**Kick-off: radio-driven search rover**

A university robotics workshop needs a small wheeled rover for search exercises in dark rooms and over light rubble. Students will drive it, repair it and change it. We build one this year.

- **Payload and mass:** 1 kg on top of its own equipment. Ready to run without payload, at most 8 kg, so that one person can carry it.
- **Stowage:** a shelf space 700 mm long, 600 mm wide and 600 mm high, over everything that sticks out.
- **Driving:** 0.3 m/s on the level, turning on the spot, a 20° ramp, and an edge of 50 mm both up and down. Rubble 30 mm high must pass between the wheels.
- **Uneven floor:** the wheels that carry it must all keep contact when any of them stand on 50 mm bricks.
- **Fallen boards:** some lie across its whole way, open underneath, with their top 120 to 200 mm up. It need not cross them, but driven wheels must meet them before frame or lamps do.
- **Light and sound:** light ahead that is aimed by hand from 20° above the horizon to straight down, a light to the rear, and an alarm.
- **Supply:** 12 V, 0.4 h of mixed running at 70 W on average. The workshop's charger has a 5.5 x 2.1 mm plug.
- **Control:** the existing hand transmitter works at 433 MHz. A stop button must cut the drive, and a lost signal must stop the rover within 1 s.
- **Surroundings:** dry rooms up to 25 °C.
- **Teaching:** students must be able to see and trace the electrics, and to change a switching part or a drive with hand tools.

Aim for 6,000 euros, outside work included. We are a small machine and sheet-metal shop. We cannot weld aluminium, and one technician assembles.

The designer's answer:

**What the floor asks of the wheels**

I size for the limits: 8 kg plus 1 kg of payload, or 88 N. The 20° ramp takes 88 · sin 20° = 30 N, about 7.5 N at each of four wheels. The 50 mm edge is harder. A 140 mm wheel meets it on a steep slant, so the tyres must carry nearly half the weight by friction. If two front wheels lift 44 N at a 70 mm lever, each needs 1.5 N m. I estimate that this takes a friction of about 0.75, so grip matters as much as torque.

For steering, a steered axle would need a linkage and an actuator. I drive the two sides separately instead and keep the wheelbase short (292 mm) against a front track of 488 mm. Turning on the spot then has to overcome 0.75 · 88 · 0.146 = 9.6 N m of scrub, or about 10 N per wheel.

**Boards above the wheels**

A single front wheel that stands well ahead of the frame at 200 mm would be some 240 mm across, and would need 1.7 times the torque for the same push. A plain bumper would not drive. I choose a second pair of driven 140 mm wheels, 100 mm above the lower front axle. The whole front frame leans forward 15°, which puts this pair 27 mm ahead. The wheels overlap in side view, so the upper ones stand further inboard. That leaves 10 mm between the tyres' faces and 6 mm from the upper tyres to the bearing caps of the lower axle. The upper tyres hang 100 mm above the floor, so they do nothing on the 50 mm edge.

The rear wheels are 180 mm, because a larger wheel meets the same edge at a flatter slant.

**Keeping four wheels down**

A rigid frame lifts a wheel as soon as one stands on a brick. Springs at each wheel would add arms and joints. I let the rear axle rock about a pivot along the robot. Bricks under opposite corners ask for 5.9° in front and 6.2° behind, 12° together, so the rock is 15° each way and ends on two rubber buffers.

The pivot is a hard-anodised aluminium sleeve, 16 mm across, clamped by an M8 bolt in a folded yoke. Two acetal bushes run on it. Tightened with 15 N m, the bolt presses about 9.4 kN on 131 mm² of each cheek, or 72 MPa, against a yield of 193.

**A frame that holds its own motors**

We cannot weld aluminium, and the price leaves little for a machined chassis. PVC waste pipe is cheap, is joined with cement, and is wide enough to hide a 32 mm gearmotor. The three axle tubes are 56 x 2 mm and the spine is 50 x 1.8 mm. They are sawn, then drilled in jigs, and every seat in their ends is bored, because raw pipe is not accurate enough for a seat. Pins set the spine's angle while the cement is wet.

Aluminium spacers join the front tubes. Each is drawn onto the lower tube through a curved pad inside it. Spacers and rear struts stand parallel and could rack, so each deck bracket runs on as a brace to the strut bolt and closes a triangle.

The weak side of PVC is heat. A motor leaves 9 W at rated torque. At an estimated 3.7 K/W it would settle 33 K above the room, at 58 °C, and the PVC seat should stay below 60 °C. So the tubes have vents, the aluminium caps are open toward the wheels, and a thermostat on each motor plate stops that motor at 55 °C.

**One drive, six times**

All six wheels share one design of cartridge, which one radial M8 screw holds in its tube. The screw clamps a ring on the aluminium cap and the ring keys the cap, so the PVC carries no preload.

The front gearmotors turn at 60 rpm and the rear ones at 47, so all rims run at 0.44 m/s unloaded.

| Axis | Needed | Rated | Peak |
|---|---|---|---|
| Lower front wheel | 0.5 N m ramp, 0.7 turning, 1.5 edge | 1.2 | 2.0 |
| Rear wheel | 0.7 N m ramp, 0.9 turning, 2.0 edge | 1.6 | 2.6 |
| Upper front wheel | set by grip on the board | 1.2 | 2.0 |

The gearboxes bear 2 N m steadily and 6 for a moment. A lower wheel's middle stands 48.5 mm outside the nearer bearing, and the bearings are 28 mm apart. With 44 N on one wheel the outer bearing carries 44 · 76.5 / 28 = 120 N, and the gearbox is spared the moment. The stub axles are turned from 7075, with a broached D socket for the motor's shaft.

For six wheels I will not pay for an injection mould, so the centres are sintered nylon. Ready-made pram wheels would be cheaper, but their treads are shallow. I accept two small moulds for hollow, notched rubber tyres, because the edge depends on them.

**An open deck to learn on**

The electrics stand openly on 6 mm plywood, screwed to a riveted frame of 19 mm aluminium angle. Closed motor controllers would be smaller, but nobody can see them work. Six plug-in relays stand in a row: four reverse the two sides, one switches the lamps and one the siren. A power board under the deck ramps each start and holds the most loaded motor to 1.7 A, so the drive takes 6 · 1.7 = 10.2 A at most behind a 15 A fuse. The stop button cuts the drive and drops the relays, which shorts the motors.

Two torches stand on folded arms and are held by bolt friction. Two panel lights, a rear lamp and a bought siren complete the set. The battery (12.8 V, 2.5 Ah) sits behind the deck in a printed PETG tub, where the receiver's 173 mm aerial also lies, clear of the frame. The handle stands outside the deck's left edge and leaves the deck free.

Motor leads run inside the tubes. Those from the rear axle cross the pivot in a spiral wrap with 170 mm free between ties. The ties stand 123 to 153 mm apart as the axle rocks, so the wrap never pulls tight.

**Putting it together**

Spine, lower tube and spacers come first, then the upper tube with its straps and brackets. The front cartridges slide in. The rear axle is built up with its two drives and hung in the yoke. The deck is fitted out on the bench and bolted on, then panel, control board, handle, tub, torches and rear lamp, and the wheels last. To change a drive, a student takes off the wheel, the radial screw and its ring, and draws the cartridge out. The motor's tags lie 107 mm inside the tube, and a short tail and the keyed plug behind them take 50 more, so the leads have 170 mm to spare and the plug comes out too. For an upper drive the lower wheel must come off first.

**Check against the brief**

- Mass, 8 kg: about 7 kg by estimate; to be weighed.
- Payload, 1 kg: allowed for in the weight of 88 N. The deck slopes 15°, is nearly full and has no fixing points for a load, so the load must be strapped to its frame. The model has no strap points or rack yet, so carrying it stays open until they are drawn.
- Shelf: met. 545 mm of 600 over the axle ends, 595 of 700 long at the torches' worst aim, 505 of 600 high.
- Speed, 0.3 m/s: met on the level. The drive takes some 2 A there; even if four motors shared it all, 0.5 A of the 2.5 A at stall would cost a fifth of the unloaded 0.44 and leave 0.35.
- Ramp and turning: met within rated torque. The ramp asks for a friction of tan 20° = 0.36, under half of what the edge needs.
- 50 mm edge, up and down: torque suffices; grip and the way down are to be tested. The wheelbase is short and the tub high, so off about 100 mm I expect it to pitch onto its torches.
- 30 mm rubble: met, with 41 mm under the spine's saddle.
- Bricks: met, 12° of 15°.
- Boards from 120 to 200 mm: met; at these heights the upper tyres reach at least 75 mm ahead of the lower axle, the upper tube with its straps 56 and the panel lights 50, and the torches stay above 230 mm. Pushing hard against a solid 150 mm step with good grip may rear it over backward. So a tilt sensor on the control board cuts the forward drive at 35° nose up. The ramp asks for 20°. I estimate the centre of mass 195 mm ahead of the rear axle and 75 above it, which balances at 90° − atan(75 / 195) = 69°, or at about 63° with the payload high at the rear. The cut is to be tested once the program is written.
- Light and alarm: met; the torches aim from 31° above the horizon, where 20° is asked, to past straight down.
- Running time, 0.4 h: 32 Wh / 70 W = 0.46 h with a new, full pack. The margin is thin, so this is to be tested. Long pulls at rated torque may trip a thermostat first.
- Charger and transmitter: the 5.5 x 2.1 socket and the 433 MHz receiver match them; whether the charger suits a LiFePO4 pack and the receiver reads the transmitter's code is to be tested. A wrong charger can overheat the pack, so charging counts as missed for now: before release the charger's label must show 4 · 3.65 = 14.6 V and no more current than the pack's maker allows for charging; otherwise a charge regulator, chosen from that label, must go between socket and pack. The model has none.
- Stop button: met by its wiring. Lost signal: 0.5 s is planned; to be tested once the program is written.
- Carrying: one person can, but the handle is at the side, so the rover hangs at a slant and wants a second hand.
- Dry rooms: met; the motor vents are open, so it must stay dry.
- Up to 25 °C: not shown yet. The thermostats open only 5 K below the PVC's limit, so their tolerance and the seats' temperature must be checked; if that is too close, thermostats that open lower must go in.
- Teaching: met for the deck's open wiring and the plug-in relays; the power board under the deck shows only from below. The workshop must say whether that will do; otherwise the board must move on top. A drive draws out with hand tools, but its leads are soldered on, and without a plug a new motor would also need a soldering iron. The leads therefore have a keyed plug behind each motor, whose housing the model leaves undrawn. Two spare motors, one of each gearing, come with the rover, wired and screwed to a motor plate that has its thermostat glued on. The model leaves them out, so they must be ordered and made on top of its parts.
- Cost: not costed. Pipe, riveted angle, relays and printed wheel centres serve it; the tyre moulds, the six machined cartridges and the two spare motors work against it. All must be priced against the 6,000 euros before release.

design.py (build123d, millimetres) builds the pieces and their assembly, and ends with product, the parts list, where each made piece names the folder of its shop programs. Its other words: bodies: what moves as one, the first standing still; joins: how the copies of a body hold; joints: a tree, each at 0 in the pose drawn; holds_by: the pair that keeps a setting, or hand, or load; stops: copies that meet at the end of a range; rolls: how it runs on the floor; cables: drawn only; order: each copy with the way it comes from, and how far; show: about six seconds of the product at work; along: threaded on before the wire is fixed; carries: the load of its use; yearly: how many are made in a year; spec: the ratings, loads, sizes and flows of such a product; drives: what moves each axis; tools: tool points with their payload. Part 1 of 3:

FILE: design.py
"""Six-wheeled search rover on a frame of PVC pipe. x runs along the axles to the robot's left, y rearward, z up."""

from math import atan2, cos, degrees, hypot, radians, sin, sqrt, tan

from build123d import *


# ---- Layout. In the front frame v runs rearward along the deck and h up from the lower axle.
front_tyre_d, rear_tyre_d, tyre_w = 140, 180, 30
wheelbase = 292
nose_down = 15
axle_gap = 104
spine_rise = degrees(atan2((rear_tyre_d - front_tyre_d) / 2, wheelbase))
spine_reach = hypot((rear_tyre_d - front_tyre_d) / 2, wheelbase)
rock = 15  # swing of the rear axle

# ---- Pipe: 56 x 2 PVC waste pipe for the axles, 50 x 1.8 for the spine. Nothing fits a raw bore: the seats are bored.
pipe_d, pipe_wall = 56, 2
spine_d, spine_wall = 50, 1.8
pipe_r = pipe_d / 2
upper_half, lower_half, rear_half = 170, 186, 174
seat_d, seat_l, spine_seat_d, spine_seat_l = 52.4, 24, 46.8, 20
axle_sleeve_d, axle_sleeve_wall, axle_sleeve_bore, axle_sleeve_length = 60.3, 3.9, 56.4, 110  # bored from 2 inch pipe
grommet_hole, grommet_x, grommet_angle = 10, -44, 170
vent_d, vent_places, vent_angles = 11, (38, 54, 104), (145, 235)  # air for the motors, in the back of each axle tube and counted from its ends

front_rim_d, rear_rim_d, rim_w, rim_depth, rim_wall = 98, 126, 26, 11, 1.2
front_spokes, rear_spokes, spoke_w, spoke_h, web_t = 10, 9, 4, 20, 1.2
hub_d, hub_w, hub_play = 26, 30, 0.3
tyre_wall, bead_w, ridge_h = 2, 3, 1
tread_w, tread_crown = 24, 1.5
notches, notch_depth, front_notch_w, rear_notch_w = 12, 4.5, 16, 18
wheel_washer_d, wheel_washer_t = 30, 3

# ---- Wheel cartridge, z outward from the tube's end
gearbox_d, gearbox_l, can_d, can_l, tag_l, tag_y = 32, 39, 28, 38, 4, 10  # 32 mm planetary gearmotor with a centre shaft
boss_d, boss_l, shaft_d, shaft_l, shaft_flat, flat_l, motor_pcd = 16, 2, 8, 16.5, 3, 12.5, 26
motor_z, sleeve_d, sleeve_t, sleeve_relief_d, sleeve_relief = -26, 48, 5, 21, 0.5
cap_vent_d, cap_vent_pcd, cap_vent_angles = 6, 39, (90, 120, 150, 210, 240, 270)  # through motor sleeve and cap
thermostat_size, thermostat_x, thermostat_lead_y = (6.5, 15, 3.5), 19.5, 3
radial_z, radial_hole, radial_seat, radial_thread_l = -13.5, 12.1, 25.4, 9.5  # one screw a cartridge
radial_ring = (8.2, 12, 3)  # the screw clamps this ring on the cap, and the ring keys the cap in the pipe, which bears no preload
cap_l, cap_groove_z, cap_groove_w, cap_groove_depth = 14, 6, 2, 0.6
spigot_d, spigot_l, cap_floor, cap_hub_d, cap_bore, cap_lip_d, cap_pcd = 52.3, 22, 2.5, 27, 21.4, 19, 38
pocket_d, mouth_d, mouth_z, pad_z, pad_angle = 49.5, 52.6, 2, -7, 40
bearing_bore, bearing_d, bearing_w, bearing_split, bearing_z = 12, 21, 5, 14.9, 7  # 6801
tail_bore, tail_d, tail_split, tail_z = 15, 24, 17.9, motor_z + sleeve_t  # 6802, as wide; it locates the axle and takes the wheel's moment off the gearbox
bearing_top, bearing_play, bearing_float = bearing_z + bearing_w, 0.02, 0.3
collar_d, collar_l, axle_head_d = 17, 2, 14
socket_play, socket_depth, chip_room = 0.06, 12, 44  # the D-shaped socket for the motor's shaft
axle_d, axle_flat, axle_thread, axle_thread_l = 11.9, 4.5, 8, 14.5
relief_d, relief_w = 6.2, 2
short_reach, long_reach = 34, 58
spacer_d = 25
spacer_bore, spacer_nose_d, spacer_nose_l, spacer_hollow_d, spacer_solid_l = 12.1, 14.8, 3, 20, 7

# ---- Clearance holes
m3_clear, m4_clear, m5_clear, rivet_hole = 3.4, 4.5, 5.5, 3.1
m3_sunk_head, m3_countersink = 6.7, 6.8
sunk = (m3_countersink - m3_sunk_head) / 2

# ---- Tube spacers, straps and deck brackets
block_x, block_t, block_half, block_land = 100, 10, 18, 24
block_window_d, block_window_at = 9, (10.5, -12)
tie_depth, tie_hole_d, tie_access, dowel_d, dowel_l, dowel_depth = 15, 5.1, 10.5, 5, 12, 9
tie_pad_l, tie_pad_w, tie_pad_t = 18, 26, 5
crush_d, crush_wall = 8, 1.2
side_screw_v, side_screw_h = 10, 66
strap_x, strap_w, strap_t, strap_foot_h, strap_radius, strap_flare = 89, 30, 1, 42, 2, 40
strap_slot = 6.5
bracket_x = block_x + block_t / 2
bracket_t, bracket_back, bracket_tab_h, bracket_reach = 2, 42, 22, 144
brace_w, brace_root, brace_foot = 14, 23, 10  # the bracket's brace, and its flats from the rear bracket screw and from the strut bolt
deck_screw_x = 93

# ---- Front panel and its lights
panel_h = axle_gap / 2
panel_w, panel_t, panel_flat, panel_wing, panel_flare, panel_radius = 310, 1.5, 32, 7, 28, 30
panel_back = -block_half - strap_t
panel_screws = (99, 134)
light_x, light_d, light_l, light_thread, light_shank, light_bore = 58, 34, 13, 12, 10, 6
disc_d, disc_l = 25, 8

# ---- Spine and rear pivot
saddle_d, saddle_from, saddle_to, saddle_floor, saddle_bore, socket_d = 59, 8, 55, 35, 30, 50.4
saddle_pin_x, spine_pin_y = 20, 46
pivot_d, pivot_bore, pivot_play, pivot_chamfer = 16, 8.1, 0.25, 0.3
pivot_washer = (8.4, 16, 1.6)  # ISO 7089 for M8
bush_d, bush_press, bush_l, bush_flange_d, bush_flange_t, bush_clear = 20, 0.09, 6, 24, 2, 20.4
yoke_t, yoke_w, yoke_foot_w, yoke_skirt, yoke_drop = 2.5, 92, 50, 14, 14
yoke_gap = axle_sleeve_d + 2 * bush_flange_t + 0.8
buffer_d, buffer_h, buffer_stud, buffer_x = 20, 10, 10, 35
yoke_top = axle_sleeve_d / 2 / cos(radians(rock)) + (buffer_x + buffer_d / 2 - 1) * tan(radians(rock)) + buffer_h
plug_flange, plug_l, plug_dowel_x, plug_screw_z, plug_thread_l, plug_window_d, plug_window_pcd = 2, 20, 16, -12, 10, 13, 30
plug_y = spine_reach - yoke_gap / 2 - yoke_t
spine_length = round(plug_y - plug_flange - saddle_floor, 1)

# ---- Deck
angle_leg, angle_t = 19, 2
deck_half, deck_front, deck_rear, frame_top = 155, 6, 201, 152
ply_t, ply_inset, ply_corner = 6, 4, 3
deck_top = frame_top + ply_t
rivet_h, cleat_l, cleat_hole, spare_hole_x = 141, 15, 10, 115
deck_slot, front_slot, deck_slot_l, deck_slot_w = (-6, 172), (-12, 125), 54, 14
strut_x, strut_end, strut_hole = spine_d / 2 + 0.5, 8.5, 10
strut_v = deck_rear - angle_t - strut_hole
strut_foot_h = -strut_v * tan(radians(nose_down - spine_rise))
strut_length = round(rivet_h - strut_foot_h + 2 * strut_end, 1)

# ---- Lamp arms and torches
arm_x, arm_w, arm_t, arm_foot, arm_rise, arm_radius = 64, 38, 3, 7, 10, 8
arm_lean, arm_splay, arm_blade, arm_rivet = 20, 37.5, 145, 8.5
ear_at, ear_w, ear_l, ear_rise, ear_radius = 115, 14, 9, 17, 8
arm_ties, tie_pitch, tie_hole = (22, 118), 10, 3
shell_d, shell_l, shell_wall, shell_radius, shell_screw_x = 64, 24, 2, 20, 19
shell_inlet_angle, shell_seat_d, inlet_tie_z = 10, 10, -5.8  # the leads' grommet sits low in the shell's back, and a tie behind it takes their pull
lug_t, lug_r, lug_y, lug_z, washer_t = 10, 7, -42, -8, 0.8
band_d, band_l, band_floor, band_pocket, torch_thread, torch_thread_l = 66, 6, 2, 55.5, 60, 7
bezel_d, bezel_front, bezel_bore, bezel_mouth = 67, 36, 58.9, 54
flutes, flute_d, flute_depth, flute_l = 12, 12, 1.5, 26
scallops, scallop_d, scallop_depth = 6, 20, 2.2
lens_d, lens_t, lens_z = 58.4, 2, 30
led_d, led_t, led_dome_d, led_pads = 20, 2, 8, [(-3, -8), (3, -8)]
led_ring_d, led_ring_t, led_wire_hole, led_wire_y = 12, 2, 6, -15  # the ring keeps the reflector off the solder pads
reflector_t, reflector_hole, reflector_base, reflector_mid, reflector_r = 0.8, 9, 8, 20.5, 28  # a smooth bowl without facets
# The arms are riveted at their feet; each torch is aimed at its own bolt. Tilts count downward from the deck: -15 is level, and -46 is 31 degrees above the horizon.
torch_tilts, torch_range = {-1: 1, 1: 12}, (-46, 147)

# ---- Rear lamp
post_x, post_d, post_bore, post_top, post_ring_d, post_ring_from, post_ring_to = -110, 22, 14, 48, 59.3, -36, 12
post_boss_x, post_boss_size, post_boss_h = -28, (12, 26), 2.5
clamp_from, clamp_top, clamp_d, clamp_mouth, clamp_lug_y, clamp_lug_w = 34, 66, 28, 32, -19, 16
post_flare_d, post_flare_from, post_flare_to = 32, 24, 33
rear_lamp_d, rear_lamp_z, rear_lamp_from, rear_lamp_to, rear_lens_d = 50, 63, 16, 62, 44

# ---- Spiral wrap: it is tied to a tongue on the lamp's housing and to a tab of the board frame, and hangs slack between them
wrap_d, wrap_from, wrap_rise, wrap_swing = 16, (-2, 0, 64), 30, 23
tongue_w, tongue_t, tongue_l, tongue_tie = 16, 3, 26, 21
tab_x, tab_low, tab_ties, wrap_top = -70, 102, (107, 119), 124
neck_w, neck_l = 12, 3  # tongue and tab are notched to this under each tie

# ---- Siren
siren_x, siren_v, siren_yaw, siren_tilt = 28, 50, 8, 28
siren_af, siren_front, siren_back, siren_mouth, siren_drop, siren_lug_w = 68, 30, 35, 62, 43, 22
foot_t, foot_d, foot_ear_w, foot_pivot, foot_shift, foot_radius = 1.5, 70, 16, 17, 4, 1.5
foot_screws = [(-14, -23), (-14, 20), (14, 20), (0, 0)]

# ---- Handle
handle_x, handle_v, handle_lean = 183, 156, 5
stem_d, stem_wall, stem_drop, stem_length, stem_pitch = 16, 1.5, 38, 280, 28
handle_foot_w, handle_foot_t, handle_tail_t, tail_bolt_y = 20, 22, 12, 18
foot_windows, rivet_relief, rivet_relief_depth = [((-1.2, -14), 13), ((20, -20), 18)], 7, 2.2
stay_t, stay_bolts, stay_screw_x, stay_screw_z, stay_thread_l = 1.5, [68, 128], 6.5, (2, -31), 10.5
grip_from, grip_l, grip_low_d, grip_top_d = 72, 188, 29, 35
grip_bore, stem_plug_d, stem_plug_l = 16.1, 12.8, 46

# ---- Tub and battery
tub_y, tub_z, tub_h, tub_wall, tub_corner = 232, 202, 80, 1.2, 20
tub_low, tub_high, tub_lip = (222, 76), (234, 86), 2
lid_h, lid_flare, lid_groove_inset, lid_groove_w, lid_groove_depth = 12, 2.5, 8, 4, 0.6
lid_play, lid_barb, lid_barb_l, lid_end_barb, lid_end_barb_l = 0.4, 1.15, 60, 1, 30
tub_bolt_x, tub_hole_z, tub_grommet_x, lead_tie_z = 38, 56, 52, -5.5
shelf_w, shelf_t, shelf_l, shelf_radius = 100, 2, 78, 2
battery, pad_t, pad_squeeze, hold_t, hold_w, hold_foot = (54, 68, 54), 3, 1, 1.5, 20, 18
pack_plug, pack_plug_at, pack_plug_depth, pack_plug_grip = (18, 8, 20), (-22, 28), 7, 0.02

# ---- Electrics on the deck
relay_x, relay_v, relay_pitch, relays = -86, 44, 24, 6
socket_l, socket_w, socket_ear, socket_screw = 84, 23, 4, (37, 5)
socket_slot = (60, 16)  # lightens the deck under each socket
socket_tiers, terminal_v = [(33, 15), (24, 22), (15, 26)], 5.5
relay_size = (28, 21.5, 36)
relay_pins, relay_pole_pitch = (-7, 0, 4, 8), 13
strip_at, strip_ways, strip_pitch, strip_size = (-3, 148), 8, 8, (76, 17, 14)
plug_at, plug_size = (42, 168), (22, 12, 36)
switches, switch_d, switch_h, switch_screw = [(88, 29), (87, 57)], 27, 10, 8
stop_at, fuse_at = (117, 36), (112, 68)
lamp_fuse_at, panel_hole, stop_hole, stop_pole_y = (92, 135), 12.2, 16.2, 3.5
fuses = [fuse_at, lamp_fuse_at]
board_x, board_h, board_size, board_holes, board_gap = -98, 184, (80, 50, 1.6), (71, 41), 8
board_frame_t, board_post_w, board_bolt = 2, 12, 24
board_corner, supply_plug, coil_plug, plug_pitch = 2, (-22, -19), (15, -19), 2.5  # JST XH plugs
bundle_x, bundle_h, bundle_d, bundle_ties = relay_x - 49.5, 25, 6.8, (83, 107, 131)
front_tie_x, front_tie_v, front_tie_d = 36, 17, 2.9
receiver_x, receiver_size = 3, (20, 8, 30)
tilt_at, tilt_size = (5, -4), (20, 15, 3)  # on the control board's front
aerial_l, aerial_y, aerial_z, aerial_lugs, aerial_lug_w, aerial_bore = 173, 39, 73, (-81, -45, 45, 81), 4, 2  # a quarter wave at 433 MHz, along the tub's rear wall
aerial_hole, aerial_hole_x = 6, -88

# ---- Power board: it hangs under the deck with its parts downward, and its y points forward
power_at, power_size, power_holes, power_gap = (15, 78), (130, 68, 1.6), (100, 58), 12
clamp_pitch, clamp_y, clamp_blocks = 5.08, -28.5, [(-41, 8), (16, 4)]  # screw terminals
motor_plugs, motor_plug_pitch = [((k - 2.5) * 14.5, 27) for k in (0, 3, 1, 4, 2, 5)], 3.96  # JST VH, in the order of the wheels
lamp_plugs, link_plug = [(-57, 7.5 * k - 19) for k in range(6)], (2.5, clamp_y)  # JST XH: two torches, rear lamp, two panel lights, siren; control board


# ================= Sketches that several pieces use =================
def outline(points, plane=Plane.XZ):
    """A closed outline; on the XZ plane its points are (radius, z) of a turned piece."""
    with BuildSketch(plane) as sketch:
        with BuildLine():
            Polyline(*points, close=True)
        make_face()
    return sketch.sketch


def circles(d, places, plane=Plane.XY):
    with BuildSketch(plane) as sketch:
        with Locations(*places):
            Circle(d / 2)
    return sketch.sketch


def rounded(size, radius, z=0):
    with BuildSketch(Plane.XY.offset(z)) as sketch:
        RectangleRounded(*size, radius)
    return sketch.sketch


def grown(size, by):
    return size[0] + 2 * by, size[1] + 2 * by


def polar(d, angles):
    return [(d / 2 * cos(radians(a)), d / 2 * sin(radians(a))) for a in angles]


def around(angle):
    """The way out of an axle at this angle, counted from the front upward."""
    return Vector(0, -cos(radians(angle)), sin(radians(angle)))


def fold(plane, width, t, radius, angle):
    """A bend that starts on the plane's x axis and runs on along its y; positive folds up. Gives its section, its axis, and the plane of the next flange."""
    axis = Axis(plane.from_local_coords((0, 0, t + radius if angle > 0 else -radius)), plane.x_dir * (1 if angle > 0 else -1))
    with BuildSketch(Plane(plane.origin, plane.x_dir, -plane.y_dir)) as section:
        Rectangle(width, t, align=(Align.CENTER, Align.MIN))
    turn = lambda v: v.rotate(Axis((0, 0, 0), axis.direction), abs(angle))
    return section.sketch, axis, Plane(axis.position + turn(plane.origin - axis.position), plane.x_dir, turn(plane.z_dir))


def moved(plane, x, y, turn=0):
    """The same plane, with its origin at x, y and turned about its normal."""
    return Plane(plane.location * Location((x, y, 0), (0, 0, turn)))


# ================= Wheels =================
def wheel(rim_d, spokes):
    r, w, inner = rim_d / 2, rim_w / 2, rim_d / 2 - rim_depth
    bead, well = w - bead_w - 0.1, w - 3 - rim_wall
    half = [(inner, w - 2), (inner + 1, w - 1), (inner + 4, w - 1), (inner + 5, w - 3), (r - 3.5, w - 3), (r - 2.5, w), (r, w), (r, bead), (r + ridge_h, bead - 0.3), (r + ridge_h, well), (inner + rim_wall, well)]
    with BuildPart() as part:
        Cylinder(hub_d / 2, hub_w)
        chamfer(part.edges().filter_by(GeomType.CIRCLE), 1)
        Cylinder(inner + 1, web_t)
        with BuildSketch(Plane.YZ.offset(hub_d / 2 - 2), mode=Mode.PRIVATE) as spoke:
            RectangleRounded(spoke_w, spoke_h, 1.5)
        rib = extrude(spoke.sketch, inner + 2.5 - hub_d / 2, mode=Mode.PRIVATE)
        with PolarLocations(0, spokes):
            add(rib)
        revolve(outline(half + [(x, -z) for x, z in reversed(half)]), Axis.Z)
        with BuildSketch():
            Circle((axle_d + hub_play) / 2)
            with Locations((axle_flat + hub_play / 2, 0)):
                Rectangle(axle_d, axle_d, align=(Align.MIN, Align.CENTER), mode=Mode.SUBTRACT)
        extrude(amount=hub_w / 2, both=True, mode=Mode.SUBTRACT)
        with Locations(Location((0, 0, -hub_w / 2), (180, 0, 0))):
            Cone(axle_d / 2 - 0.5, axle_d / 2 + 1, 1.5, align=(Align.CENTER, Align.CENTER, Align.MAX), mode=Mode.SUBTRACT)
    return part.part


def tyre(tyre_d, rim_d, notch_w):
    """A shell that stands on two beads, outside the rim's ridges."""
    r, seat = tyre_d / 2, rim_d / 2
    floor = r - notch_depth
    roof, shoulder = floor - tyre_wall, tyre_w / 2 - tyre_wall - 1
    with BuildPart() as part:
        with BuildSketch(Plane.XZ):
            with BuildLine():
                for side in (-1, 1):
                    Line((seat, side * (rim_w / 2 - bead_w)), (seat, side * rim_w / 2))
                    ThreePointArc((seat, side * rim_w / 2), (seat + 0.45 * (r - seat), side * tyre_w / 2), (r - tread_crown, side * tread_w / 2))
                    ThreePointArc((seat, side * (rim_w / 2 - bead_w)), (seat + 0.45 * (r - seat), side * (tyre_w / 2 - tyre_wall)), (roof - 0.7, side * shoulder))
                ThreePointArc((r - tread_crown, -tread_w / 2), (r, 0), (r - tread_crown, tread_w / 2))
                ThreePointArc((roof - 0.7, -shoulder), (roof, 0), (roof - 0.7, shoulder))
            make_face()
        revolve(axis=Axis.Z)
        with BuildPart(mode=Mode.PRIVATE) as notch:
            extrude(outline([(floor - 1, -tyre_w / 2), (floor, 0), (floor - 1, tyre_w / 2), (r + 1, tyre_w / 2), (r + 1, -tyre_w / 2)]), notch_w / 2, both=True)
        with PolarLocations(0, notches, 180 / notches):
            add(notch.part, mode=Mode.SUBTRACT)
    return part.part


def make_front_wheel():
    return wheel(front_rim_d, front_spokes)


def make_rear_wheel():
    return wheel(rear_rim_d, rear_spokes)


def make_front_tyre():
    return tyre(front_tyre_d, front_rim_d, front_notch_w)


def make_rear_tyre():
    return tyre(rear_tyre_d, rear_rim_d, rear_notch_w)


# ================= Wheel cartridge =================
motor_screws, cap_screws = polar(motor_pcd, range(45, 360, 90)), polar(cap_pcd, range(60, 360, 120))
cap_vents = polar(cap_vent_pcd, cap_vent_angles)
pocket_floor, tail_top = tail_z + cap_floor, tail_z + bearing_w
tail_seat, cap_seat, sleeve_seat, boss_seat = (tail_d + bearing_play) / 2, (bearing_d + bearing_play) / 2, sleeve_d / 2 + 0.02, boss_d / 2 + 0.02
sleeve_outside = [(sleeve_d / 2 - 0.3, tail_z), (sleeve_d / 2, tail_z - 0.3), (sleeve_d / 2, motor_z)]
sleeve_inside = [(sleeve_relief_d / 2, tail_z), (sleeve_relief_d / 2, tail_z - sleeve_relief), (boss_seat, tail_z - sleeve_relief), (boss_seat, motor_z)]
cap_outside = [(spigot_d / 2 - 1, -spigot_l), (spigot_d / 2, 1 - spigot_l), (spigot_d / 2, 0), (pipe_r - 0.3, 0), (pipe_r, 0.3), (pipe_r, cap_l - 0.5), (pipe_r - 0.5, cap_l)]
cap_inside = [(sleeve_seat, -spigot_l), (sleeve_seat, tail_z), (tail_seat + 0.3, tail_z), (tail_seat, tail_z + 0.3), (tail_seat, tail_top), (cap_bore / 2, tail_top), (cap_bore / 2, bearing_z - 0.6), (cap_seat, bearing_z),
              (cap_seat, bearing_top + bearing_float), (cap_lip_d / 2, bearing_top + bearing_float), (cap_lip_d / 2, cap_l)]
pocket_pcd, pocket_w = (pocket_d + cap_hub_d) / 2, (pocket_d - cap_hub_d) / 2


def make_motor_sleeve():
    """Centres the gearmotor in the cap, passes its heat on, and shuts the tail bearing in."""
    with BuildPart() as part:
        revolve(outline(sleeve_outside + sleeve_inside[::-1]), Axis.Z)
        with Locations(Plane.XY.offset(tail_z)):
            with Locations(*motor_screws):
                CounterSinkHole(m3_clear / 2, m3_countersink / 2, counter_sink_angle=90)
            with Locations(*cap_screws):
                Hole(3 / 2)
            with Locations(*cap_vents):
                Hole(cap_vent_d / 2)
    return part.part


def make_bearing_cap():
    """A cup with a hub for both bearings. It is open toward the wheel, cools the motor and lets air through to it; a pad in its bottom takes the radial screw."""
    with BuildPart() as part:
        revolve(outline(cap_outside + cap_inside[::-1]), Axis.Z)
        with BuildSketch(Plane.XZ):
            with Locations((pipe_r, cap_groove_z + cap_groove_w / 2)):
                Rectangle(2 * cap_groove_depth, cap_groove_w)
        revolve(axis=Axis.Z, mode=Mode.SUBTRACT)
        revolve(outline([(cap_hub_d / 2, pad_z), (pocket_d / 2, pad_z), (pocket_d / 2, mouth_z), (mouth_d / 2, mouth_z), (mouth_d / 2, cap_l), (cap_hub_d / 2, cap_l)]), Axis.Z, mode=Mode.SUBTRACT)
        with BuildSketch(Plane.XY.offset(pocket_floor)):
            with BuildLine(mode=Mode.PRIVATE):
                middle = CenterArc((0, 0), pocket_pcd / 2, pad_angle, 360 - 2 * pad_angle)
            SlotArc(middle, pocket_w)
        extrude(amount=pad_z - pocket_floor, mode=Mode.SUBTRACT)
        with Locations(*[(x, y, pocket_floor) for x, y in cap_screws]):
            Hole(m3_clear / 2, cap_floor)
        extrude(circles(cap_vent_d, cap_vents, Plane.XY.offset(tail_z)), cap_floor, mode=Mode.SUBTRACT)
        with Locations(Plane((radial_seat, 0, radial_z), z_dir=(1, 0, 0))):
            Cylinder(radial_hole / 2, pipe_wall, align=(Align.CENTER, Align.CENTER, Align.MIN), mode=Mode.SUBTRACT)
            Hole(8 / 2, radial_thread_l + 2)
    return part.part


def axle_shoulder(reach):
    return reach + hub_w / 2 - 1


def axle_outside(reach):
    shoulder, tip = axle_shoulder(reach), axle_shoulder(reach) + axle_thread_l
    return [(axle_thread / 2 - 1, tip), (axle_thread / 2, tip - 1), (axle_thread / 2, shoulder), (axle_d / 2 - 0.5, shoulder), (axle_d / 2, shoulder - 0.5), (axle_d / 2, bearing_top + 0.5), (bearing_bore / 2, bearing_top),
            (bearing_bore / 2, bearing_z), (axle_head_d / 2, bearing_z), (axle_head_d / 2, tail_top + collar_l), (collar_d / 2, tail_top + collar_l), (collar_d / 2, tail_top)]


axle_journal = [(tail_bore / 2 - 0.3, tail_z), (tail_bore / 2, tail_z + 0.3), (tail_bore / 2, tail_top), (collar_d / 2, tail_top)]
socket_r, socket_flat = (shaft_d + socket_play) / 2, shaft_flat + socket_play / 2


def axle(reach):
    """The motor's shaft drives it by the whole flat of a D-shaped socket; the socket's pilot hole runs on as room for the chips."""
    shoulder, floor = axle_shoulder(reach), tail_z + chip_room
    with BuildPart() as part:
        revolve(outline([(0, shoulder + axle_thread_l), *axle_outside(reach), *axle_journal[-2::-1], (socket_r + 0.3, tail_z), (shaft_flat, tail_z + socket_r + 0.3 - shaft_flat), (shaft_flat, floor), (0, floor + 0.6 * shaft_flat)]), Axis.Z)
        revolve(outline([(relief_d / 2, shoulder), (axle_thread / 2, shoulder), (axle_thread / 2, shoulder + relief_w), (relief_d / 2, shoulder + relief_w)]), Axis.Z, mode=Mode.SUBTRACT)
        with Locations((axle_flat, 0, reach - hub_w / 2 - 1)):
            Box(axle_d, axle_d, hub_w + 1, align=(Align.MIN, Align.CENTER, Align.MIN), mode=Mode.SUBTRACT)
        with BuildSketch(Plane.XY.offset(tail_z)):
            Circle(socket_r)
            with Locations((socket_flat, 0)):
                Rectangle(shaft_d, shaft_d, align=(Align.MIN, Align.CENTER), mode=Mode.SUBTRACT)
        extrude(amount=socket_depth, mode=Mode.SUBTRACT)
    return part.part


def make_short_axle():
    return axle(short_reach)


def make_long_axle():
    return axle(long_reach)


def spacer_outside(reach):
    length = reach - hub_w / 2 - bearing_top
    return [(spacer_nose_d / 2, 0), (spacer_nose_d / 2, spacer_nose_l), (spacer_d / 2 - 0.5, spacer_nose_l), (spacer_d / 2, spacer_nose_l + 0.5), (spacer_d / 2, length)]


def hub_spacer(reach):
    outside = spacer_outside(reach)
    with BuildPart() as part:
        revolve(outline([(spacer_bore / 2, 0.4), (spacer_bore / 2 + 0.4, 0), *outside, (spacer_bore / 2, outside[-1][1])]), Axis.Z)
        extrude(circles(spacer_hollow_d, [(0, 0)], Plane.XY.offset(spacer_solid_l)), reach, mode=Mode.SUBTRACT)
    return part.part


def make_short_hub_spacer():
    return hub_spacer(short_reach)


def make_long_hub_spacer():
    return hub_spacer(long_reach)


def make_gearmotor():
    back = -gearbox_l - can_l
    with BuildPart() as part:
        revolve(outline([(shaft_d / 2 + 0.03, boss_l), (boss_d / 2, boss_l), (boss_d / 2, 0), (gearbox_d / 2, 0), (gearbox_d / 2, -gearbox_l), (can_d / 2, -gearbox_l), (can_d / 2, back + 1), (can_d / 2 - 1, back),
                         (5, back), (5, back - 2), (0, back - 2), (0, -10), (shaft_d / 2 + 0.03, -10)]), Axis.Z)
        with Locations((0, -tag_y, back), (0, tag_y, back)):
            Box(3, 0.6, tag_l, align=(Align.CENTER, Align.CENTER, Align.MAX))
        with Locations(*motor_screws):
            Hole(3 / 2, 6)
    return part.part


def make_gearmotor_shaft():
    with BuildPart() as part:
        with Locations((0, 0, -10)):
            Cylinder(shaft_d / 2, shaft_l + 10, align=(Align.CENTER, Align.CENTER, Align.MIN))
        with Locations((shaft_flat, 0, shaft_l - flat_l)):
            Box(shaft_d, shaft_d, shaft_l, align=(Align.MIN, Align.CENTER, Align.MIN), mode=Mode.SUBTRACT)
    return part.part


# ================= Tubes; holes are (x, angle, diameter) =================
front_screws_at, rear_screws_at = 195, 15  # the angle of a cartridge's radial screw; a straight driver reaches each with the robot complete


def radial_holes(half, angle):
    return [(side * (half + radial_z), angle, radial_hole) for side in (-1, 1)]


def vents(half):
    return [(side * (half - place), angle, vent_d) for side in (-1, 1) for place in vent_places for angle in vent_angles]


pin_hole = dowel_d + 0.1
upper_holes = radial_holes(upper_half, front_screws_at + nose_down) + [(-block_x, 270, pin_hole), (block_x, 270, pin_hole), (grommet_x, grommet_angle, grommet_hole)]
lower_holes = (radial_holes(lower_half, front_screws_at + nose_down) + [(x, a, d) for x in (-block_x, block_x) for a, d in ((90, tie_hole_d), (270, tie_access))] + [(grommet_x, grommet_angle, grommet_hole)]
               + [(x, 180 + nose_down - spine_rise, pin_hole) for x in (-saddle_pin_x, saddle_pin_x)])
pivot_holes = [(0, 0, bush_d), (0, 180, bush_d)]
rear_tube_holes = radial_holes(rear_half, rear_screws_at) + [(0, 0, bush_clear), (0, 180, bush_clear), (post_x, 90, grommet_hole)]
spine_middle = saddle_floor + spine_length / 2
spine_holes = ([(strut_v / cos(radians(nose_down - spine_rise)) - spine_middle, a, crush_d + 0.1) for a in (0, 180)] + [(spine_pin_y - spine_middle, 90, pin_hole)]
               + [(plug_y + plug_screw_z - spine_middle, a, 4.1) for a in (90, 270)])


def seat(d, depth, end):
    """The bored seat in the end of a pipe that lies at this x."""
    inward = -1 if end > 0 else 1
    return [(d / 2 + 0.4, end), (d / 2, end + 0.4 * inward), (d / 2, end + depth * inward)]


def tube(d, wall, length, holes, seats=()):
    with BuildPart() as part:
        with BuildSketch(Plane.YZ):
            Circle(d / 2)
            Circle(d / 2 - wall, mode=Mode.SUBTRACT)
        extrude(amount=length / 2, both=True)
        for bore in seats:
            revolve(outline([(bore[0][1], 0), *[(x, r) for r, x in bore], (bore[-1][1], 0)]), Axis.X, mode=Mode.SUBTRACT)
        for x, angle, hole in holes:
            extrude(circles(hole, [(0, 0)], Plane((x, 0, 0), z_dir=around(angle))), d, mode=Mode.SUBTRACT)
    return part.part


def axle_tube(half, holes):
    return pipe_d, pipe_wall, 2 * half, holes + vents(half), [seat(seat_d, seat_l, end) for end in (-half, half)]


upper_tube, lower_tube, rear_tube = axle_tube(upper_half, upper_holes), axle_tube(lower_half, lower_holes), axle_tube(rear_half, rear_tube_holes)
spine = spine_d, spine_wall, spine_length, spine_holes, [seat(spine_seat_d, spine_seat_l, spine_length / 2)]
axle_sleeve = axle_sleeve_d, axle_sleeve_wall, axle_sleeve_length, pivot_holes, [seat(axle_sleeve_bore, axle_sleeve_length, axle_sleeve_length / 2), seat(axle_sleeve_bore, 1, -axle_sleeve_length / 2)]


def make_upper_tube():
    return tube(*upper_tube)


def make_lower_tube():
    return tube(*lower_tube)


def make_rear_tube():
    return tube(*rear_tube)


def make_axle_sleeve():
    """Holds both pivot bushes, which pass freely through the rear tube, and doubles its wall under the buffers."""
    return tube(*axle_sleeve)


def make_spine():
    return tube(*spine)


# ================= Front frame =================
block_top = axle_gap / 2 - block_land
block_seat = axle_gap / 2 - pipe_r
block_thread_l = 12
block_windows = [(side * block_window_at[0], block_window_at[1]) for side in (-1, 1)]
tie_pad_z = pipe_r - pipe_wall - tie_pad_t


def dowel_hole(x, y, z):
    """The section of a reamed blind hole that goes down from this place, and its axis."""
    return outline([(0, 0), (dowel_d / 2, 0), (dowel_d / 2, -dowel_depth), (0, -dowel_depth - 0.3 * dowel_d)], Plane((x, y, z), (1, 0, 0), (0, -1, 0))), Axis((x, y, z), (0, 0, 1))


def make_tube_spacer():
    """Lies between the front tubes; its origin is midway between them."""
    with BuildPart() as part:
        with BuildSketch(Plane.YZ):
            Rectangle(2 * block_half, 2 * block_top)
            with Locations((0, -axle_gap / 2), (0, axle_gap / 2)):
                Circle(pipe_r, mode=Mode.SUBTRACT)
            with Locations(*[(v, side_screw_h - panel_h) for v in (-side_screw_v, side_screw_v)]):
                Circle(4 / 2, mode=Mode.SUBTRACT)
            with Locations(*block_windows):
                Circle(block_window_d / 2, mode=Mode.SUBTRACT)
        extrude(amount=block_t / 2, both=True)
        for side in (-1, 1):
            with Locations(Plane((panel_screws[0] - block_x, side * block_half, 0), z_dir=(0, side, 0))):
                Hole(4 / 2, block_thread_l + 2)
        with Locations(Plane((0, 0, -block_seat), z_dir=(0, 0, -1))):
            Hole(5 / 2, tie_depth + 2)
        extrude(circles(dowel_d, [(0, 0)], Plane.XY.offset(block_seat)), 1, mode=Mode.SUBTRACT)
        revolve(*dowel_hole(0, 0, block_seat), mode=Mode.SUBTRACT)
    return part.part


def make_tie_pad():
    """Lies inside the lower tube, whose axis is its origin, and spreads a tie bolt's 2 kN over the wall under the spacer."""
    with BuildPart() as part:
        with BuildSketch(Plane.YZ):
            Circle(pipe_r - pipe_wall)
            with Locations((0, tie_pad_z)):
                Rectangle(tie_pad_w, pipe_r, align=(Align.CENTER, Align.MIN), mode=Mode.INTERSECT)
        extrude(amount=tie_pad_l / 2, both=True)
        extrude(circles(m5_clear, [(0, 0)]), pipe_r, mode=Mode.SUBTRACT)
    return part.part


def make_strut_sleeve():
    """Passes through the spine and is clamped between the struts."""
    with BuildPart() as part:
        with BuildSketch():
            Circle(crush_d / 2)
            Circle(crush_d / 2 - crush_wall, mode=Mode.SUBTRACT)
        extrude(amount=2 * strut_x)
    return part.part


def make_tube_strap():
    """A keyhole round the upper tube, whose axis is its origin; it is pulled down tight in its slots and then screwed fast."""
    flare, big = radians(strap_flare), strap_radius + strap_t
    slant = ((pipe_r + big) * cos(flare) - block_half - big) / sin(flare)
    knee = -(pipe_r + big) * sin(flare) - slant * cos(flare)
    leg = knee + axle_gap - strap_foot_h
    plane = Plane((0, -block_half, knee), (1, 0, 0), (0, -1, 0))
    with BuildPart() as part:
        with BuildSketch(plane):
            with Locations((0, -leg / 2)):
                Rectangle(strap_w, leg)
        extrude(amount=strap_t)
        for radius, angle, straight in ((strap_radius, strap_flare, slant), (pipe_r, -180 - 2 * strap_flare, slant), (strap_radius, strap_flare, leg)):
            section, axis, plane = fold(plane, strap_w, strap_t, radius, angle)
            revolve(section, axis, abs(angle))
            with BuildSketch(plane):
                Rectangle(strap_w, straight, align=(Align.CENTER, Align.MIN))
            extrude(amount=strap_t)
            plane = moved(plane, 0, straight)
        with BuildSketch(Plane.XZ):
            with Locations((panel_screws[0] - strap_x, panel_h - axle_gap)):
                SlotOverall(strap_slot, m4_clear, rotation=90)
        extrude(amount=pipe_d, both=True, mode=Mode.SUBTRACT)
    return part.part


brace_way = Vector(strut_v - side_screw_v, strut_foot_h - side_screw_h)
brace_plane = moved(Plane.YZ, side_screw_v, side_screw_h - axle_gap, degrees(atan2(-brace_way.X, brace_way.Y)))
brace_run, brace_crank, brace_radii = brace_way.length - brace_root - brace_foot, bracket_x - strut_x - angle_t, 3 * bracket_t
brace_slant = sqrt(brace_run**2 + (brace_crank - brace_radii) ** 2 - brace_radii**2)
brace_angle = degrees(atan2(brace_crank - brace_radii, brace_run) + atan2(brace_radii, brace_slant))


def deck_bracket(side):
    """Stands on a tube spacer, reaches round the upper tube to the deck, and backs the panel's end; its origin is on the upper axle. Its cranked brace runs to the strut bolt, and makes a triangle with spacer and spine."""
    bend = 2 * bracket_t
    low, top = panel_h - bracket_tab_h / 2 - axle_gap, frame_top - angle_t - 1 - axle_gap
    front, nose, tab = panel_back + bend, deck_front + angle_t + bend, 2 * (top + axle_gap - rivet_h) - 2
    web, plane = Plane.YZ, moved(brace_plane, 0, brace_root)
    with BuildPart() as part:
        with BuildSketch(web) as plate:
            with BuildLine():
                Polyline((front, low), (front, low + bracket_tab_h), (front + 0.5, low + bracket_tab_h), (front + 0.5, -pipe_r + 1), (0, -pipe_r + 1), (nose + 2, 0), (nose + 2, top - tab), (nose, top - tab), (nose, top), (bracket_back - 10, top), (bracket_back, top - 10), (bracket_back, -20), (block_half, low), close=True)
            make_face()
            with Locations(web.location.inverse() * brace_plane.location):
                Rectangle(brace_w, brace_root, align=(Align.CENTER, Align.MIN))
            fillet(plate.vertices().sort_by_distance(web.to_local_coords(plane.origin))[2:4], bracket_t)
            Circle(pipe_r + 0.5, mode=Mode.SUBTRACT)
            with Locations(*[(v, side_screw_h - axle_gap) for v in (-side_screw_v, side_screw_v)]):
                Circle(m4_clear / 2, mode=Mode.SUBTRACT)
        extrude(amount=bracket_t)
        for angle, straight in ((-brace_angle, brace_slant), (brace_angle, brace_foot)):
            section, axis, plane = fold(plane, brace_w, bracket_t, bracket_t, angle)
            revolve(section, axis, brace_angle)
            with BuildSketch(plane):
                Rectangle(brace_w, straight, align=(Align.CENTER, Align.MIN))
            extrude(amount=bracket_t)
            plane = moved(plane, 0, straight)
        extrude(circles(brace_w, [(0, 0)], plane), bracket_t)
        extrude(circles(m5_clear, [(0, 0)], plane), bracket_t, mode=Mode.SUBTRACT)
        for v, h, width, angle, length in ((front, low + bracket_tab_h / 2, bracket_tab_h, 90, bracket_reach - bracket_x - bend), (nose, top - tab / 2, tab, -90, bracket_x - deck_screw_x + 5)):
            section, axis, plane = fold(moved(web, v, h, 90), width, bracket_t, bracket_t, angle)
            revolve(section, axis, 90)
            with BuildSketch(plane) as flange:
                Rectangle(width, length, align=(Align.CENTER, Align.MIN))
                fillet(flange.vertices().group_by(Axis.Y)[-1], 3)
            extrude(amount=bracket_t)
        extrude(circles(m4_clear, [(panel_screws[1] - bracket_x, panel_h - axle_gap), (deck_screw_x - bracket_x, rivet_h - axle_gap)], Plane.XZ), pipe_d, both=True, mode=Mode.SUBTRACT)
        if side < 0:
            mirror(about=Plane.YZ, mode=Mode.REPLACE)
    return part.part


def make_left_deck_bracket():
    return deck_bracket(1)


def make_right_deck_bracket():
    return deck_bracket(-1)


def make_front_panel():
    """Dished into the gap between the tubes; z points forward."""
    with BuildPart() as part:
        with BuildSketch():
            Rectangle(panel_w, panel_flat)
            with Locations(*[(side * x, 0) for side in (-1, 1) for x in panel_screws]):
                Circle(m4_clear / 2, mode=Mode.SUBTRACT)
            with Locations((-light_x, 0), (light_x, 0)):
                Circle(panel_hole / 2, mode=Mode.SUBTRACT)
        extrude(amount=panel_t)
        for side in (-1, 1):
            section, axis, plane = fold(moved(Plane.XY, 0, side * panel_flat / 2, 90 - side * 90), panel_w, panel_t, panel_radius, panel_flare)
            revolve(section, axis, panel_flare)
            with BuildSketch(plane) as wing:
                Rectangle(panel_w, panel_wing, align=(Align.CENTER, Align.MIN))
                fillet(wing.vertices().group_by(Axis.Y)[-1], 5)
            extrude(amount=panel_t)
    return part.part


light_floor = light_l - disc_l - 1
light_outside = [(light_thread / 2 - 0.8, -light_shank), (light_thread / 2, 0.8 - light_shank), (light_thread / 2, 0), (light_d / 2 - 0.5, 0), (light_d / 2, 0.5), (light_d / 2, light_l - 1.5), (light_d / 2 - 1.5, light_l)]
light_inside = [(disc_d / 2 + 1.1, light_l), (disc_d / 2 + 0.1, light_l - 1), (disc_d / 2 + 0.1, light_floor), (light_bore / 2, light_floor), (light_bore / 2, -light_shank)]
light_relief_d, light_relief_w = 10.6, 1.5


def make_light_bezel():
    with BuildPart() as part:
        revolve(outline(light_outside + light_inside), Axis.Z)
        revolve(outline([(light_relief_d / 2, 0), (light_thread / 2, 0), (light_thread / 2, -light_relief_w), (light_relief_d / 2, -light_relief_w)]), Axis.Z, mode=Mode.SUBTRACT)
    return part.part


def make_disc_lamp():
    with BuildPart() as part:
        Cylinder(disc_d / 2, disc_l, align=(Align.CENTER, Align.CENTER, Align.MIN))
        fillet(part.edges().sort_by(Axis.Z)[-1], 1.5)
    return part.part


# ================= Spine and rear pivot; z runs rearward along the spine =================
saddle_inside = [(socket_d / 2 + 1, saddle_to), (socket_d / 2, saddle_to - 1), (socket_d / 2, saddle_floor), (saddle_bore / 2, saddle_floor), (saddle_bore / 2, saddle_from)]
saddle_outside = [(saddle_d / 2 - 1, saddle_to), (saddle_d / 2, saddle_to - 1), (saddle_d / 2, saddle_from)]
plug_d, plug_windows = spine_seat_d - 0.2, polar(plug_window_pcd, range(45, 360, 90))
plug_outside = [(plug_d / 2 - 1, -plug_l), (plug_d / 2, 1 - plug_l), (plug_d / 2, -plug_flange), (spine_d / 2, -plug_flange), (spine_d / 2, 0)]
pivot_outside = [(pivot_d / 2 - pivot_chamfer, 0), (pivot_d / 2, pivot_chamfer), (pivot_d / 2, yoke_gap - pivot_chamfer), (pivot_d / 2 - pivot_chamfer, yoke_gap)]
bush_inside = [((pivot_d + pivot_play) / 2 + 0.4, -bush_l), ((pivot_d + pivot_play) / 2, 0.4 - bush_l), ((pivot_d + pivot_play) / 2, bush_flange_t)]
bush_outside = [(bush_d / 2 - 0.5, -bush_l), ((bush_d + bush_press) / 2, 1 - bush_l), ((bush_d + bush_press) / 2, 0), (bush_flange_d / 2, 0), (bush_flange_d / 2, bush_flange_t)]


def make_spine_saddle():
    """Two pins in its seat set the spine's place and angle on the lower tube; a third clocks the spine in the socket."""
    with BuildPart() as part:
        revolve(outline(saddle_outside + saddle_inside[::-1]), Axis.Z)
        extrude(circles(pipe_d, [(0, 0)], Plane.YZ), saddle_d, both=True, mode=Mode.SUBTRACT)
        extrude(circles(dowel_d, [(-saddle_pin_x, 0), (saddle_pin_x, 0)]), saddle_floor, mode=Mode.SUBTRACT)
        extrude(circles(dowel_d, [(0, spine_pin_y)], Plane.XZ), saddle_d, mode=Mode.SUBTRACT)
    return part.part


def make_spine_plug():
    """Two screws clock it in the spine; two pins and the pivot bolt hold the yoke on it."""
    with BuildPart() as part:
        revolve(outline([(8 / 2, -plug_l), *plug_outside, (8 / 2, 0)]), Axis.Z)
        with Locations(*plug_windows):
            Hole(plug_window_d / 2)
        for side in (-1, 1):
            revolve(*dowel_hole(side * plug_dowel_x, 0, 0), mode=Mode.SUBTRACT)
            with Locations(Plane((0, side * plug_d / 2, plug_screw_z), z_dir=(0, side, 0))):
                Hole(4 / 2, plug_thread_l + 2)
    return part.part


def make_yoke():
    """Straddles the rear axle, whose middle is its origin."""
    half, depth = yoke_gap / 2 - yoke_t, yoke_top - yoke_t + yoke_drop
    top = Plane.XY.offset(yoke_top)
    edge = [(yoke_w / 2, 0), (yoke_w / 2, yoke_skirt - yoke_t), (yoke_foot_w / 2, depth - 2 * yoke_drop), (yoke_foot_w / 2, depth)]
    with BuildPart() as part:
        with BuildSketch(top):
            Rectangle(yoke_w, 2 * half)
            with Locations((-buffer_x, 0), (buffer_x, 0)):
                Circle(m5_clear / 2, mode=Mode.SUBTRACT)
            SlotOverall(yoke_foot_w, 30, rotation=90, mode=Mode.SUBTRACT)
        extrude(amount=yoke_t)
        for side in (-1, 1):
            section, axis, plane = fold(moved(top, 0, side * half, 90 - side * 90), yoke_w, yoke_t, yoke_t, -90)
            revolve(section, axis, 90)
            with BuildSketch(plane) as cheek:
                with BuildLine():
                    Polyline(*edge, *[(-x, y) for x, y in reversed(edge)], close=True)
                make_face()
                fillet(cheek.vertices().group_by(Axis.Y)[-1], yoke_drop - 2)
            extrude(amount=yoke_t)
        extrude(circles(8.4, [(0, 0)], Plane.XZ), yoke_gap, both=True, mode=Mode.SUBTRACT)
        extrude(circles(dowel_d + 0.2, [(-plug_dowel_x, 0), (plug_dowel_x, 0)], Plane.XZ), yoke_gap, mode=Mode.SUBTRACT)
    return part.part


def make_pivot_sleeve():
    """Sits on the pivot bolt's plain shank, and is clamped between the yoke's cheeks by its broad ends."""
    with BuildPart() as part:
        revolve(outline([(pivot_bore / 2, 0), *pivot_outside, (pivot_bore / 2, yoke_gap)]), Axis.Z)
    return part.part


def make_pivot_bush():
    with BuildPart() as part:
        revolve(outline(bush_outside + bush_inside[::-1]), Axis.Z)
    return part.part


# ================= Deck. An angle lies along x with its corner on the axis and its legs toward +y and +z; holes are (x, leg, distance from the corner, diameter) =================
def angle_bar(length, holes, mitres=(False, False)):
    with BuildPart() as part:
        extrude(outline([(0, 0), (angle_leg, 0), (angle_leg, angle_t), (angle_t, angle_t), (angle_t, angle_leg), (0, angle_leg)], Plane.YZ), length / 2, both=True)
        for side, mitre in zip((-1, 1), mitres):
            if mitre:
                end = side * length / 2
                extrude(outline([(end, 0), (end, angle_leg), (end - side * angle_leg, angle_leg)], Plane.XY), angle_leg, both=True, mode=Mode.SUBTRACT)
        for x, leg, at, d in holes:
            extrude(circles(d, [(x, at)], Plane.XY if leg == "y" else Plane.XZ), angle_t, both=True, mode=Mode.SUBTRACT)
    return part.part


deck_length, deck_middle, rivet_drop = deck_rear - deck_front, (deck_front + deck_rear) / 2, frame_top - rivet_h
cleat_x, cleat_v = deck_half - angle_t - cleat_hole, deck_length / 2 - angle_t - cleat_hole
arm_rivets = [side * arm_x + step for side in (-1, 1) for step in (-arm_rivet, arm_rivet)]
rear_bolts = [-strut_x - strut_hole, strut_x + strut_hole]
board_bolts = [board_x - board_bolt, board_x + board_bolt]
cleat_left = cleat_x + angle_t
deck_screws = [(side * arm_x, deck_front + 13) for side in (-1, 1)] + [(x, deck_rear - 13) for x in (-112, 0, 112)]
front_edging = (2 * deck_half, [(-x, "z", rivet_drop, rivet_hole) for x in (-cleat_x, cleat_left, spare_hole_x, *arm_rivets)] + [(x, "z", rivet_drop, m4_clear) for x in (-deck_screw_x, deck_screw_x)]
                + [(-x, "y", v - deck_front, m3_clear) for x, v in deck_screws if v < deck_middle], (False, True))
rear_edging = (2 * deck_half, [(x, "z", rivet_drop, rivet_hole) for x in (-cleat_x, cleat_left)] + [(x, "z", rivet_drop, m4_clear) for x in rear_bolts + board_bolts + stay_bolts]
               + [(x, "y", deck_rear - v, m3_clear) for x, v in deck_screws if v > deck_middle], (True, False))
right_edging = (deck_length, [(v, "z", rivet_drop, rivet_hole) for v in (-cleat_v, cleat_v)], (True, True))
left_edging = (deck_length, [(v, "z", rivet_drop, rivet_hole) for v in (-cleat_v, cleat_v)] + [(handle_v - deck_middle, "z", rivet_drop, m5_clear), (handle_v + tail_bolt_y - deck_middle, "z", rivet_drop, m4_clear)], (False, False))

corner_cleat = (cleat_l, [(0, leg, cleat_hole, rivet_hole) for leg in "yz"], (False, False))
deck_strut = (strut_length, [(side * (strut_length / 2 - strut_end), leg, strut_hole, d) for side, d in ((-1, m5_clear), (1, m4_clear)) for leg in "yz"], (False, False))


def make_front_edging():
    return angle_bar(*front_edging)


def make_rear_edging():
    return angle_bar(*rear_edging)


def make_right_edging():
    return angle_bar(*right_edging)


def make_left_edging():
    return angle_bar(*left_edging)


def make_corner_cleat():
    return angle_bar(*corner_cleat)


def make_deck_strut():
    return angle_bar(*deck_strut)


def on_siren_foot(x, y):
    turn = radians(-siren_yaw)
    return siren_x + x * cos(turn) - y * sin(turn), siren_v + x * sin(turn) + y * cos(turn)


relay_rows = [relay_v + k * relay_pitch for k in range(relays)]
socket_screws = [(relay_x + side * socket_screw[0], v + side * socket_screw[1]) for v in relay_rows for side in (-1, 1)]
strip_screws = [(strip_at[0] + side * (strip_size[0] / 2 - 3), strip_at[1]) for side in (-1, 1)]
plug_screws = [(plug_at[0] + side * (plug_size[0] / 2 + 4), plug_at[1]) for side in (-1, 1)]
switch_screws = [(x + side * switch_screw, v) for x, v in switches for side in (-1, 1)]
siren_screws = [on_siren_foot(*p) for p in foot_screws]
power_screws = [(x * power_holes[0] / 2, y * power_holes[1] / 2) for x in (-1, 1) for y in (-1, 1)]
hanger_screws = [(power_at[0] + x, power_at[1] - y) for x, y in power_screws]
feed_hole, feed_at = 10, (88, 100)


def make_deck():
    with BuildPart() as part:
        with BuildSketch():
            with Locations((0, deck_middle)):
                RectangleRounded(2 * (deck_half - ply_inset), deck_length - 2 * ply_inset, ply_corner)
            with Locations(deck_slot, front_slot):
                SlotOverall(deck_slot_l, deck_slot_w, mode=Mode.SUBTRACT)
            with Locations(*[(relay_x, v) for v in relay_rows]):
                SlotOverall(*socket_slot, mode=Mode.SUBTRACT)
            for d, places in ((m3_clear, socket_screws + strip_screws + plug_screws + siren_screws + switch_screws), (stop_hole, [stop_at]), (panel_hole, fuses), (feed_hole, [feed_at])):
                with Locations(*places):
                    Circle(d / 2, mode=Mode.SUBTRACT)
        extrude(amount=ply_t)
        with Locations(*[(x, v, ply_t) for x, v in deck_screws + hanger_screws]):
            CounterSinkHole(m3_clear / 2, m3_countersink / 2, counter_sink_angle=90)
    return part.part


# ================= Lamp arms and torches =================
splay = tan(radians(arm_splay))
foot_slant = 0.4
arm_foot_plane = Plane((0, 0, 0), (1, 0, 0), (0, -1, 0))
arm_bend = fold(moved(arm_foot_plane, foot_slant * arm_rise, arm_rise), arm_w, arm_t, arm_radius, arm_lean)
blade_plane = arm_bend[2]
blade_tip = arm_w / 2 + splay * (ear_at - ear_w / 2)
ear_bend = fold(moved(blade_plane, blade_tip + 2, ear_at, -90), ear_w, arm_t, ear_radius, 90)
ear_plane = ear_bend[2]
tie_planes = [moved(blade_plane, splay * s, s, -arm_splay) for s in arm_ties]


def lamp_arm(side):
    """The origin lies between the rivets, on the face that bears on the edging. The ear rises from its fold, and the blade ends short of the shell, so that the torch leans back clear of both"""
    low, high, w = ear_at - ear_w / 2, ear_at + ear_w / 2, arm_w / 2
    with BuildPart() as part:
        with BuildSketch(arm_foot_plane):
            with BuildLine():
                Polyline(*[(x + foot_slant * y, y) for x, y in ((-w, -arm_foot), (w, -arm_foot), (w, arm_rise), (-w, arm_rise))], close=True)
            make_face()
            with Locations((-arm_rivet, 0), (arm_rivet, 0)):
                Circle(rivet_hole / 2, mode=Mode.SUBTRACT)
        extrude(amount=arm_t)
        revolve(*arm_bend[:2], arm_lean)
        extrude(outline([(-w, 0), (w, 0), (blade_tip, low), (blade_tip + 2, low), (blade_tip + 2, high), (blade_tip, high), (blade_tip, ear_at + ear_rise), (splay * arm_blade - w, arm_blade)], blade_plane), arm_t, dir=blade_plane.z_dir)
        revolve(*ear_bend[:2], 90)
        with BuildSketch(ear_plane):
            Rectangle(ear_w, 2, align=(Align.CENTER, Align.MIN))
            with Locations((-ear_rise, ear_l)):
                Circle(ear_w / 2)
            make_hull()
            with Locations((-ear_rise, ear_l)):
                Circle(m4_clear / 2, mode=Mode.SUBTRACT)
        extrude(amount=arm_t)
        for plane in tie_planes:
            extrude(circles(tie_hole, [(-tie_pitch / 2, 0), (tie_pitch / 2, 0)], plane), arm_t, mode=Mode.SUBTRACT)
        if side < 0:
            mirror(about=Plane.YZ, mode=Mode.REPLACE)
    return part.part


def make_left_lamp_arm():
    return lamp_arm(1)


def make_right_lamp_arm():
    return lamp_arm(-1)


shell_screws = [(-shell_screw_x, 0), (shell_screw_x, 0)]
shell_inlet = Plane((0, shell_radius - shell_d / 2, shell_radius - shell_l), (1, 0, 0), (0, -sin(radians(shell_inlet_angle)), -cos(radians(shell_inlet_angle)))).offset(shell_radius)


def make_torch_shell():
    """The torch shines along z from this piece's rim, and y is up."""
    with BuildPart() as part:
        for wall, mode in ((0, Mode.ADD), (shell_wall, Mode.SUBTRACT)):
            r, back, corner = shell_d / 2 - wall, wall - shell_l, shell_radius - wall
            with BuildSketch(Plane.XZ):
                with BuildLine():
                    Polyline((r - corner, back), (0, back), (0, 0), (r, 0), (r, back + corner))
                    RadiusArc((r, back + corner), (r - corner, back), corner)
                make_face()
            revolve(axis=Axis.Z, mode=mode)
            if not wall:
                with BuildSketch(Plane.YZ):
                    with Locations((lug_y, lug_z)):
                        Circle(lug_r)
                        Rectangle(-lug_y - shell_d / 4, 2 * lug_r, align=(Align.MIN, Align.CENTER))
                        Circle(m4_clear / 2, mode=Mode.SUBTRACT)
                extrude(amount=lug_t / 2, both=True)
        extrude(circles(7, shell_screws), -(shell_l - 3.5))
        with Locations(*shell_screws):
            Hole(2.3 / 2, 11)
        extrude(circles(shell_seat_d + 2, [(0, 0)], shell_inlet), -shell_wall)
        extrude(circles(shell_seat_d, [(0, 0)], shell_inlet.offset(-shell_wall)), -shell_wall, mode=Mode.SUBTRACT)
        extrude(circles(led_wire_hole, [(0, 0)], shell_inlet), -shell_wall, mode=Mode.SUBTRACT)
    return part.part


band_top = band_l + torch_thread_l
band_outside = [(torch_thread / 2 - 0.8, band_top), (torch_thread / 2, band_top - 0.8), (torch_thread / 2, band_l), (band_d / 2, band_l), (band_d / 2, 0)]
band_inside = [(band_pocket / 2, band_top), (band_pocket / 2, band_floor), (0, band_floor), (0, 0)]
band_relief_d, band_relief_w = 58.4, 2


def make_torch_heat_sink():
    with BuildPart() as part:
        revolve(outline(band_outside + band_inside[::-1]), Axis.Z)
        revolve(outline([(band_relief_d / 2, band_l), (torch_thread / 2, band_l), (torch_thread / 2, band_l + band_relief_w), (band_relief_d / 2, band_l + band_relief_w)]), Axis.Z, mode=Mode.SUBTRACT)
        extrude(circles(m3_clear, shell_screws), band_floor, mode=Mode.SUBTRACT)
        extrude(circles(led_wire_hole, [(0, led_wire_y)]), band_floor, mode=Mode.SUBTRACT)
    return part.part


bezel_back, bezel_thread_top = band_l + 0.6, band_top + 2  # the bezel tightens on lens and reflector before it meets the band
bezel_outside = [(bezel_d / 2 - 0.5, bezel_back), (bezel_d / 2, bezel_back + 0.5), (bezel_d / 2, bezel_front - 2), (bezel_d / 2 - 1.5, bezel_front)]
bezel_inside = [(torch_thread / 2, bezel_back), (torch_thread / 2, bezel_thread_top), (bezel_bore / 2, bezel_thread_top), (bezel_bore / 2, lens_z + lens_t), (bezel_mouth / 2, lens_z + lens_t), (bezel_mouth / 2, lens_z + lens_t + 1.5), (bezel_mouth / 2 + 2, bezel_front)]
flute_pcd = bezel_d + flute_d - 2 * flute_depth


def make_torch_bezel():
    with BuildPart() as part:
        revolve(outline(bezel_outside + bezel_inside[::-1]), Axis.Z)
        with BuildSketch(Plane.XY.offset(bezel_front)):
            with PolarLocations(flute_pcd / 2, flutes):
                Circle(flute_d / 2)
        extrude(amount=-flute_l, mode=Mode.SUBTRACT)
        with Locations((0, 0, bezel_front - scallop_depth + scallop_d / 2)), PolarLocations(bezel_d / 2, scallops):
            Cylinder(scallop_d / 2, scallop_d, rotation=(0, 90, 0), mode=Mode.SUBTRACT)
    return part.part


reflector_depth = lens_z - band_floor - led_t - led_ring_t - reflector_t
reflector_arc = [(reflector_base, 0), (reflector_mid, 0.42 * reflector_depth), (reflector_r, reflector_depth)]


def make_reflector():
    """The origin lies in its floor, on the inside."""
    with BuildPart() as part:
        with BuildSketch(Plane.XZ):
            with BuildLine():
                inside = ThreePointArc(*reflector_arc)
                outside = ThreePointArc((reflector_base + 0.25, -reflector_t), *[inside @ k + (inside % k).rotate(Axis.Z, -90) * reflector_t for k in (0.5, 1)])
                Line(inside @ 1, outside @ 1)
                Polyline(inside @ 0, (reflector_hole / 2, 0), (reflector_hole / 2, -reflector_t), outside @ 0)
            make_face()
        revolve(axis=Axis.Z)
    return part.part


def lens(d):
    with BuildPart() as part:
        Cylinder(d / 2, lens_t, align=(Align.CENTER, Align.CENTER, Align.MIN))
    return part.part


def make_torch_lens():
    return lens(lens_d)


def make_torch_led():
    with BuildPart() as part:
        Cylinder(led_d / 2, led_t, align=(Align.CENTER, Align.CENTER, Align.MIN))
        with Locations((0, 0, led_t)):
            Cylinder(led_dome_d / 2, 5, align=(Align.CENTER, Align.CENTER, Align.MIN))
        fillet(part.edges().sort_by(Axis.Z)[-1], 2)
        extrude(circles(2.4, led_pads, Plane.XY.offset(led_t)), 0.3)
    return part.part


# ================= Rear lamp; the origin lies on the rear axle =================
def make_lamp_post():
    with BuildPart() as part:
        extrude(circles(post_ring_d, [(0, 0)], Plane.YZ.offset(post_ring_from)), post_ring_to - post_ring_from)
        with BuildSketch(Plane.XZ):
            with Locations((post_boss_x, 0)):
                SlotOverall(*post_boss_size[::-1], rotation=90)
                SlotOverall(*grown(post_boss_size, -3)[::-1], rotation=90, mode=Mode.SUBTRACT)
        extrude(amount=post_ring_d / 2 + post_boss_h)
        with BuildSketch(Plane.XZ):
            with BuildLine():
                Polyline((post_flare_d / 2, post_flare_from), (post_flare_d / 2, 0), (0, 0), (0, post_top), (post_d / 2, post_top), (post_d / 2, post_flare_to))
                TangentArc((post_d / 2, post_flare_to), (post_flare_d / 2, post_flare_from), tangent=(0, -1))
            make_face()
        revolve(axis=Axis.Z)
        chamfer(part.edges().sort_by(Axis.Z)[-1], 0.8)
        extrude(circles(pipe_d + 0.4, [(0, 0)], Plane.YZ), pipe_d, both=True, mode=Mode.SUBTRACT)
        extrude(circles(post_bore, [(0, 0)]), post_top, mode=Mode.SUBTRACT)
        for x, angle, d in vents(rear_half):
            if post_ring_from < x - post_x < post_ring_to:
                extrude(circles(d, [(0, 0)], Plane((x - post_x, 0, 0), z_dir=around(angle))), pipe_d, mode=Mode.SUBTRACT)
    return part.part


clamp_screw_z = (clamp_from + post_top) / 2
rear_lamp_floor = rear_lamp_to - 16
wrap_plane = Plane(Location(wrap_from, (0, 0, -wrap_swing)) * Rot(0, -wrap_rise, 0) * Plane.YZ.location)  # z runs along the wrap, and y is up
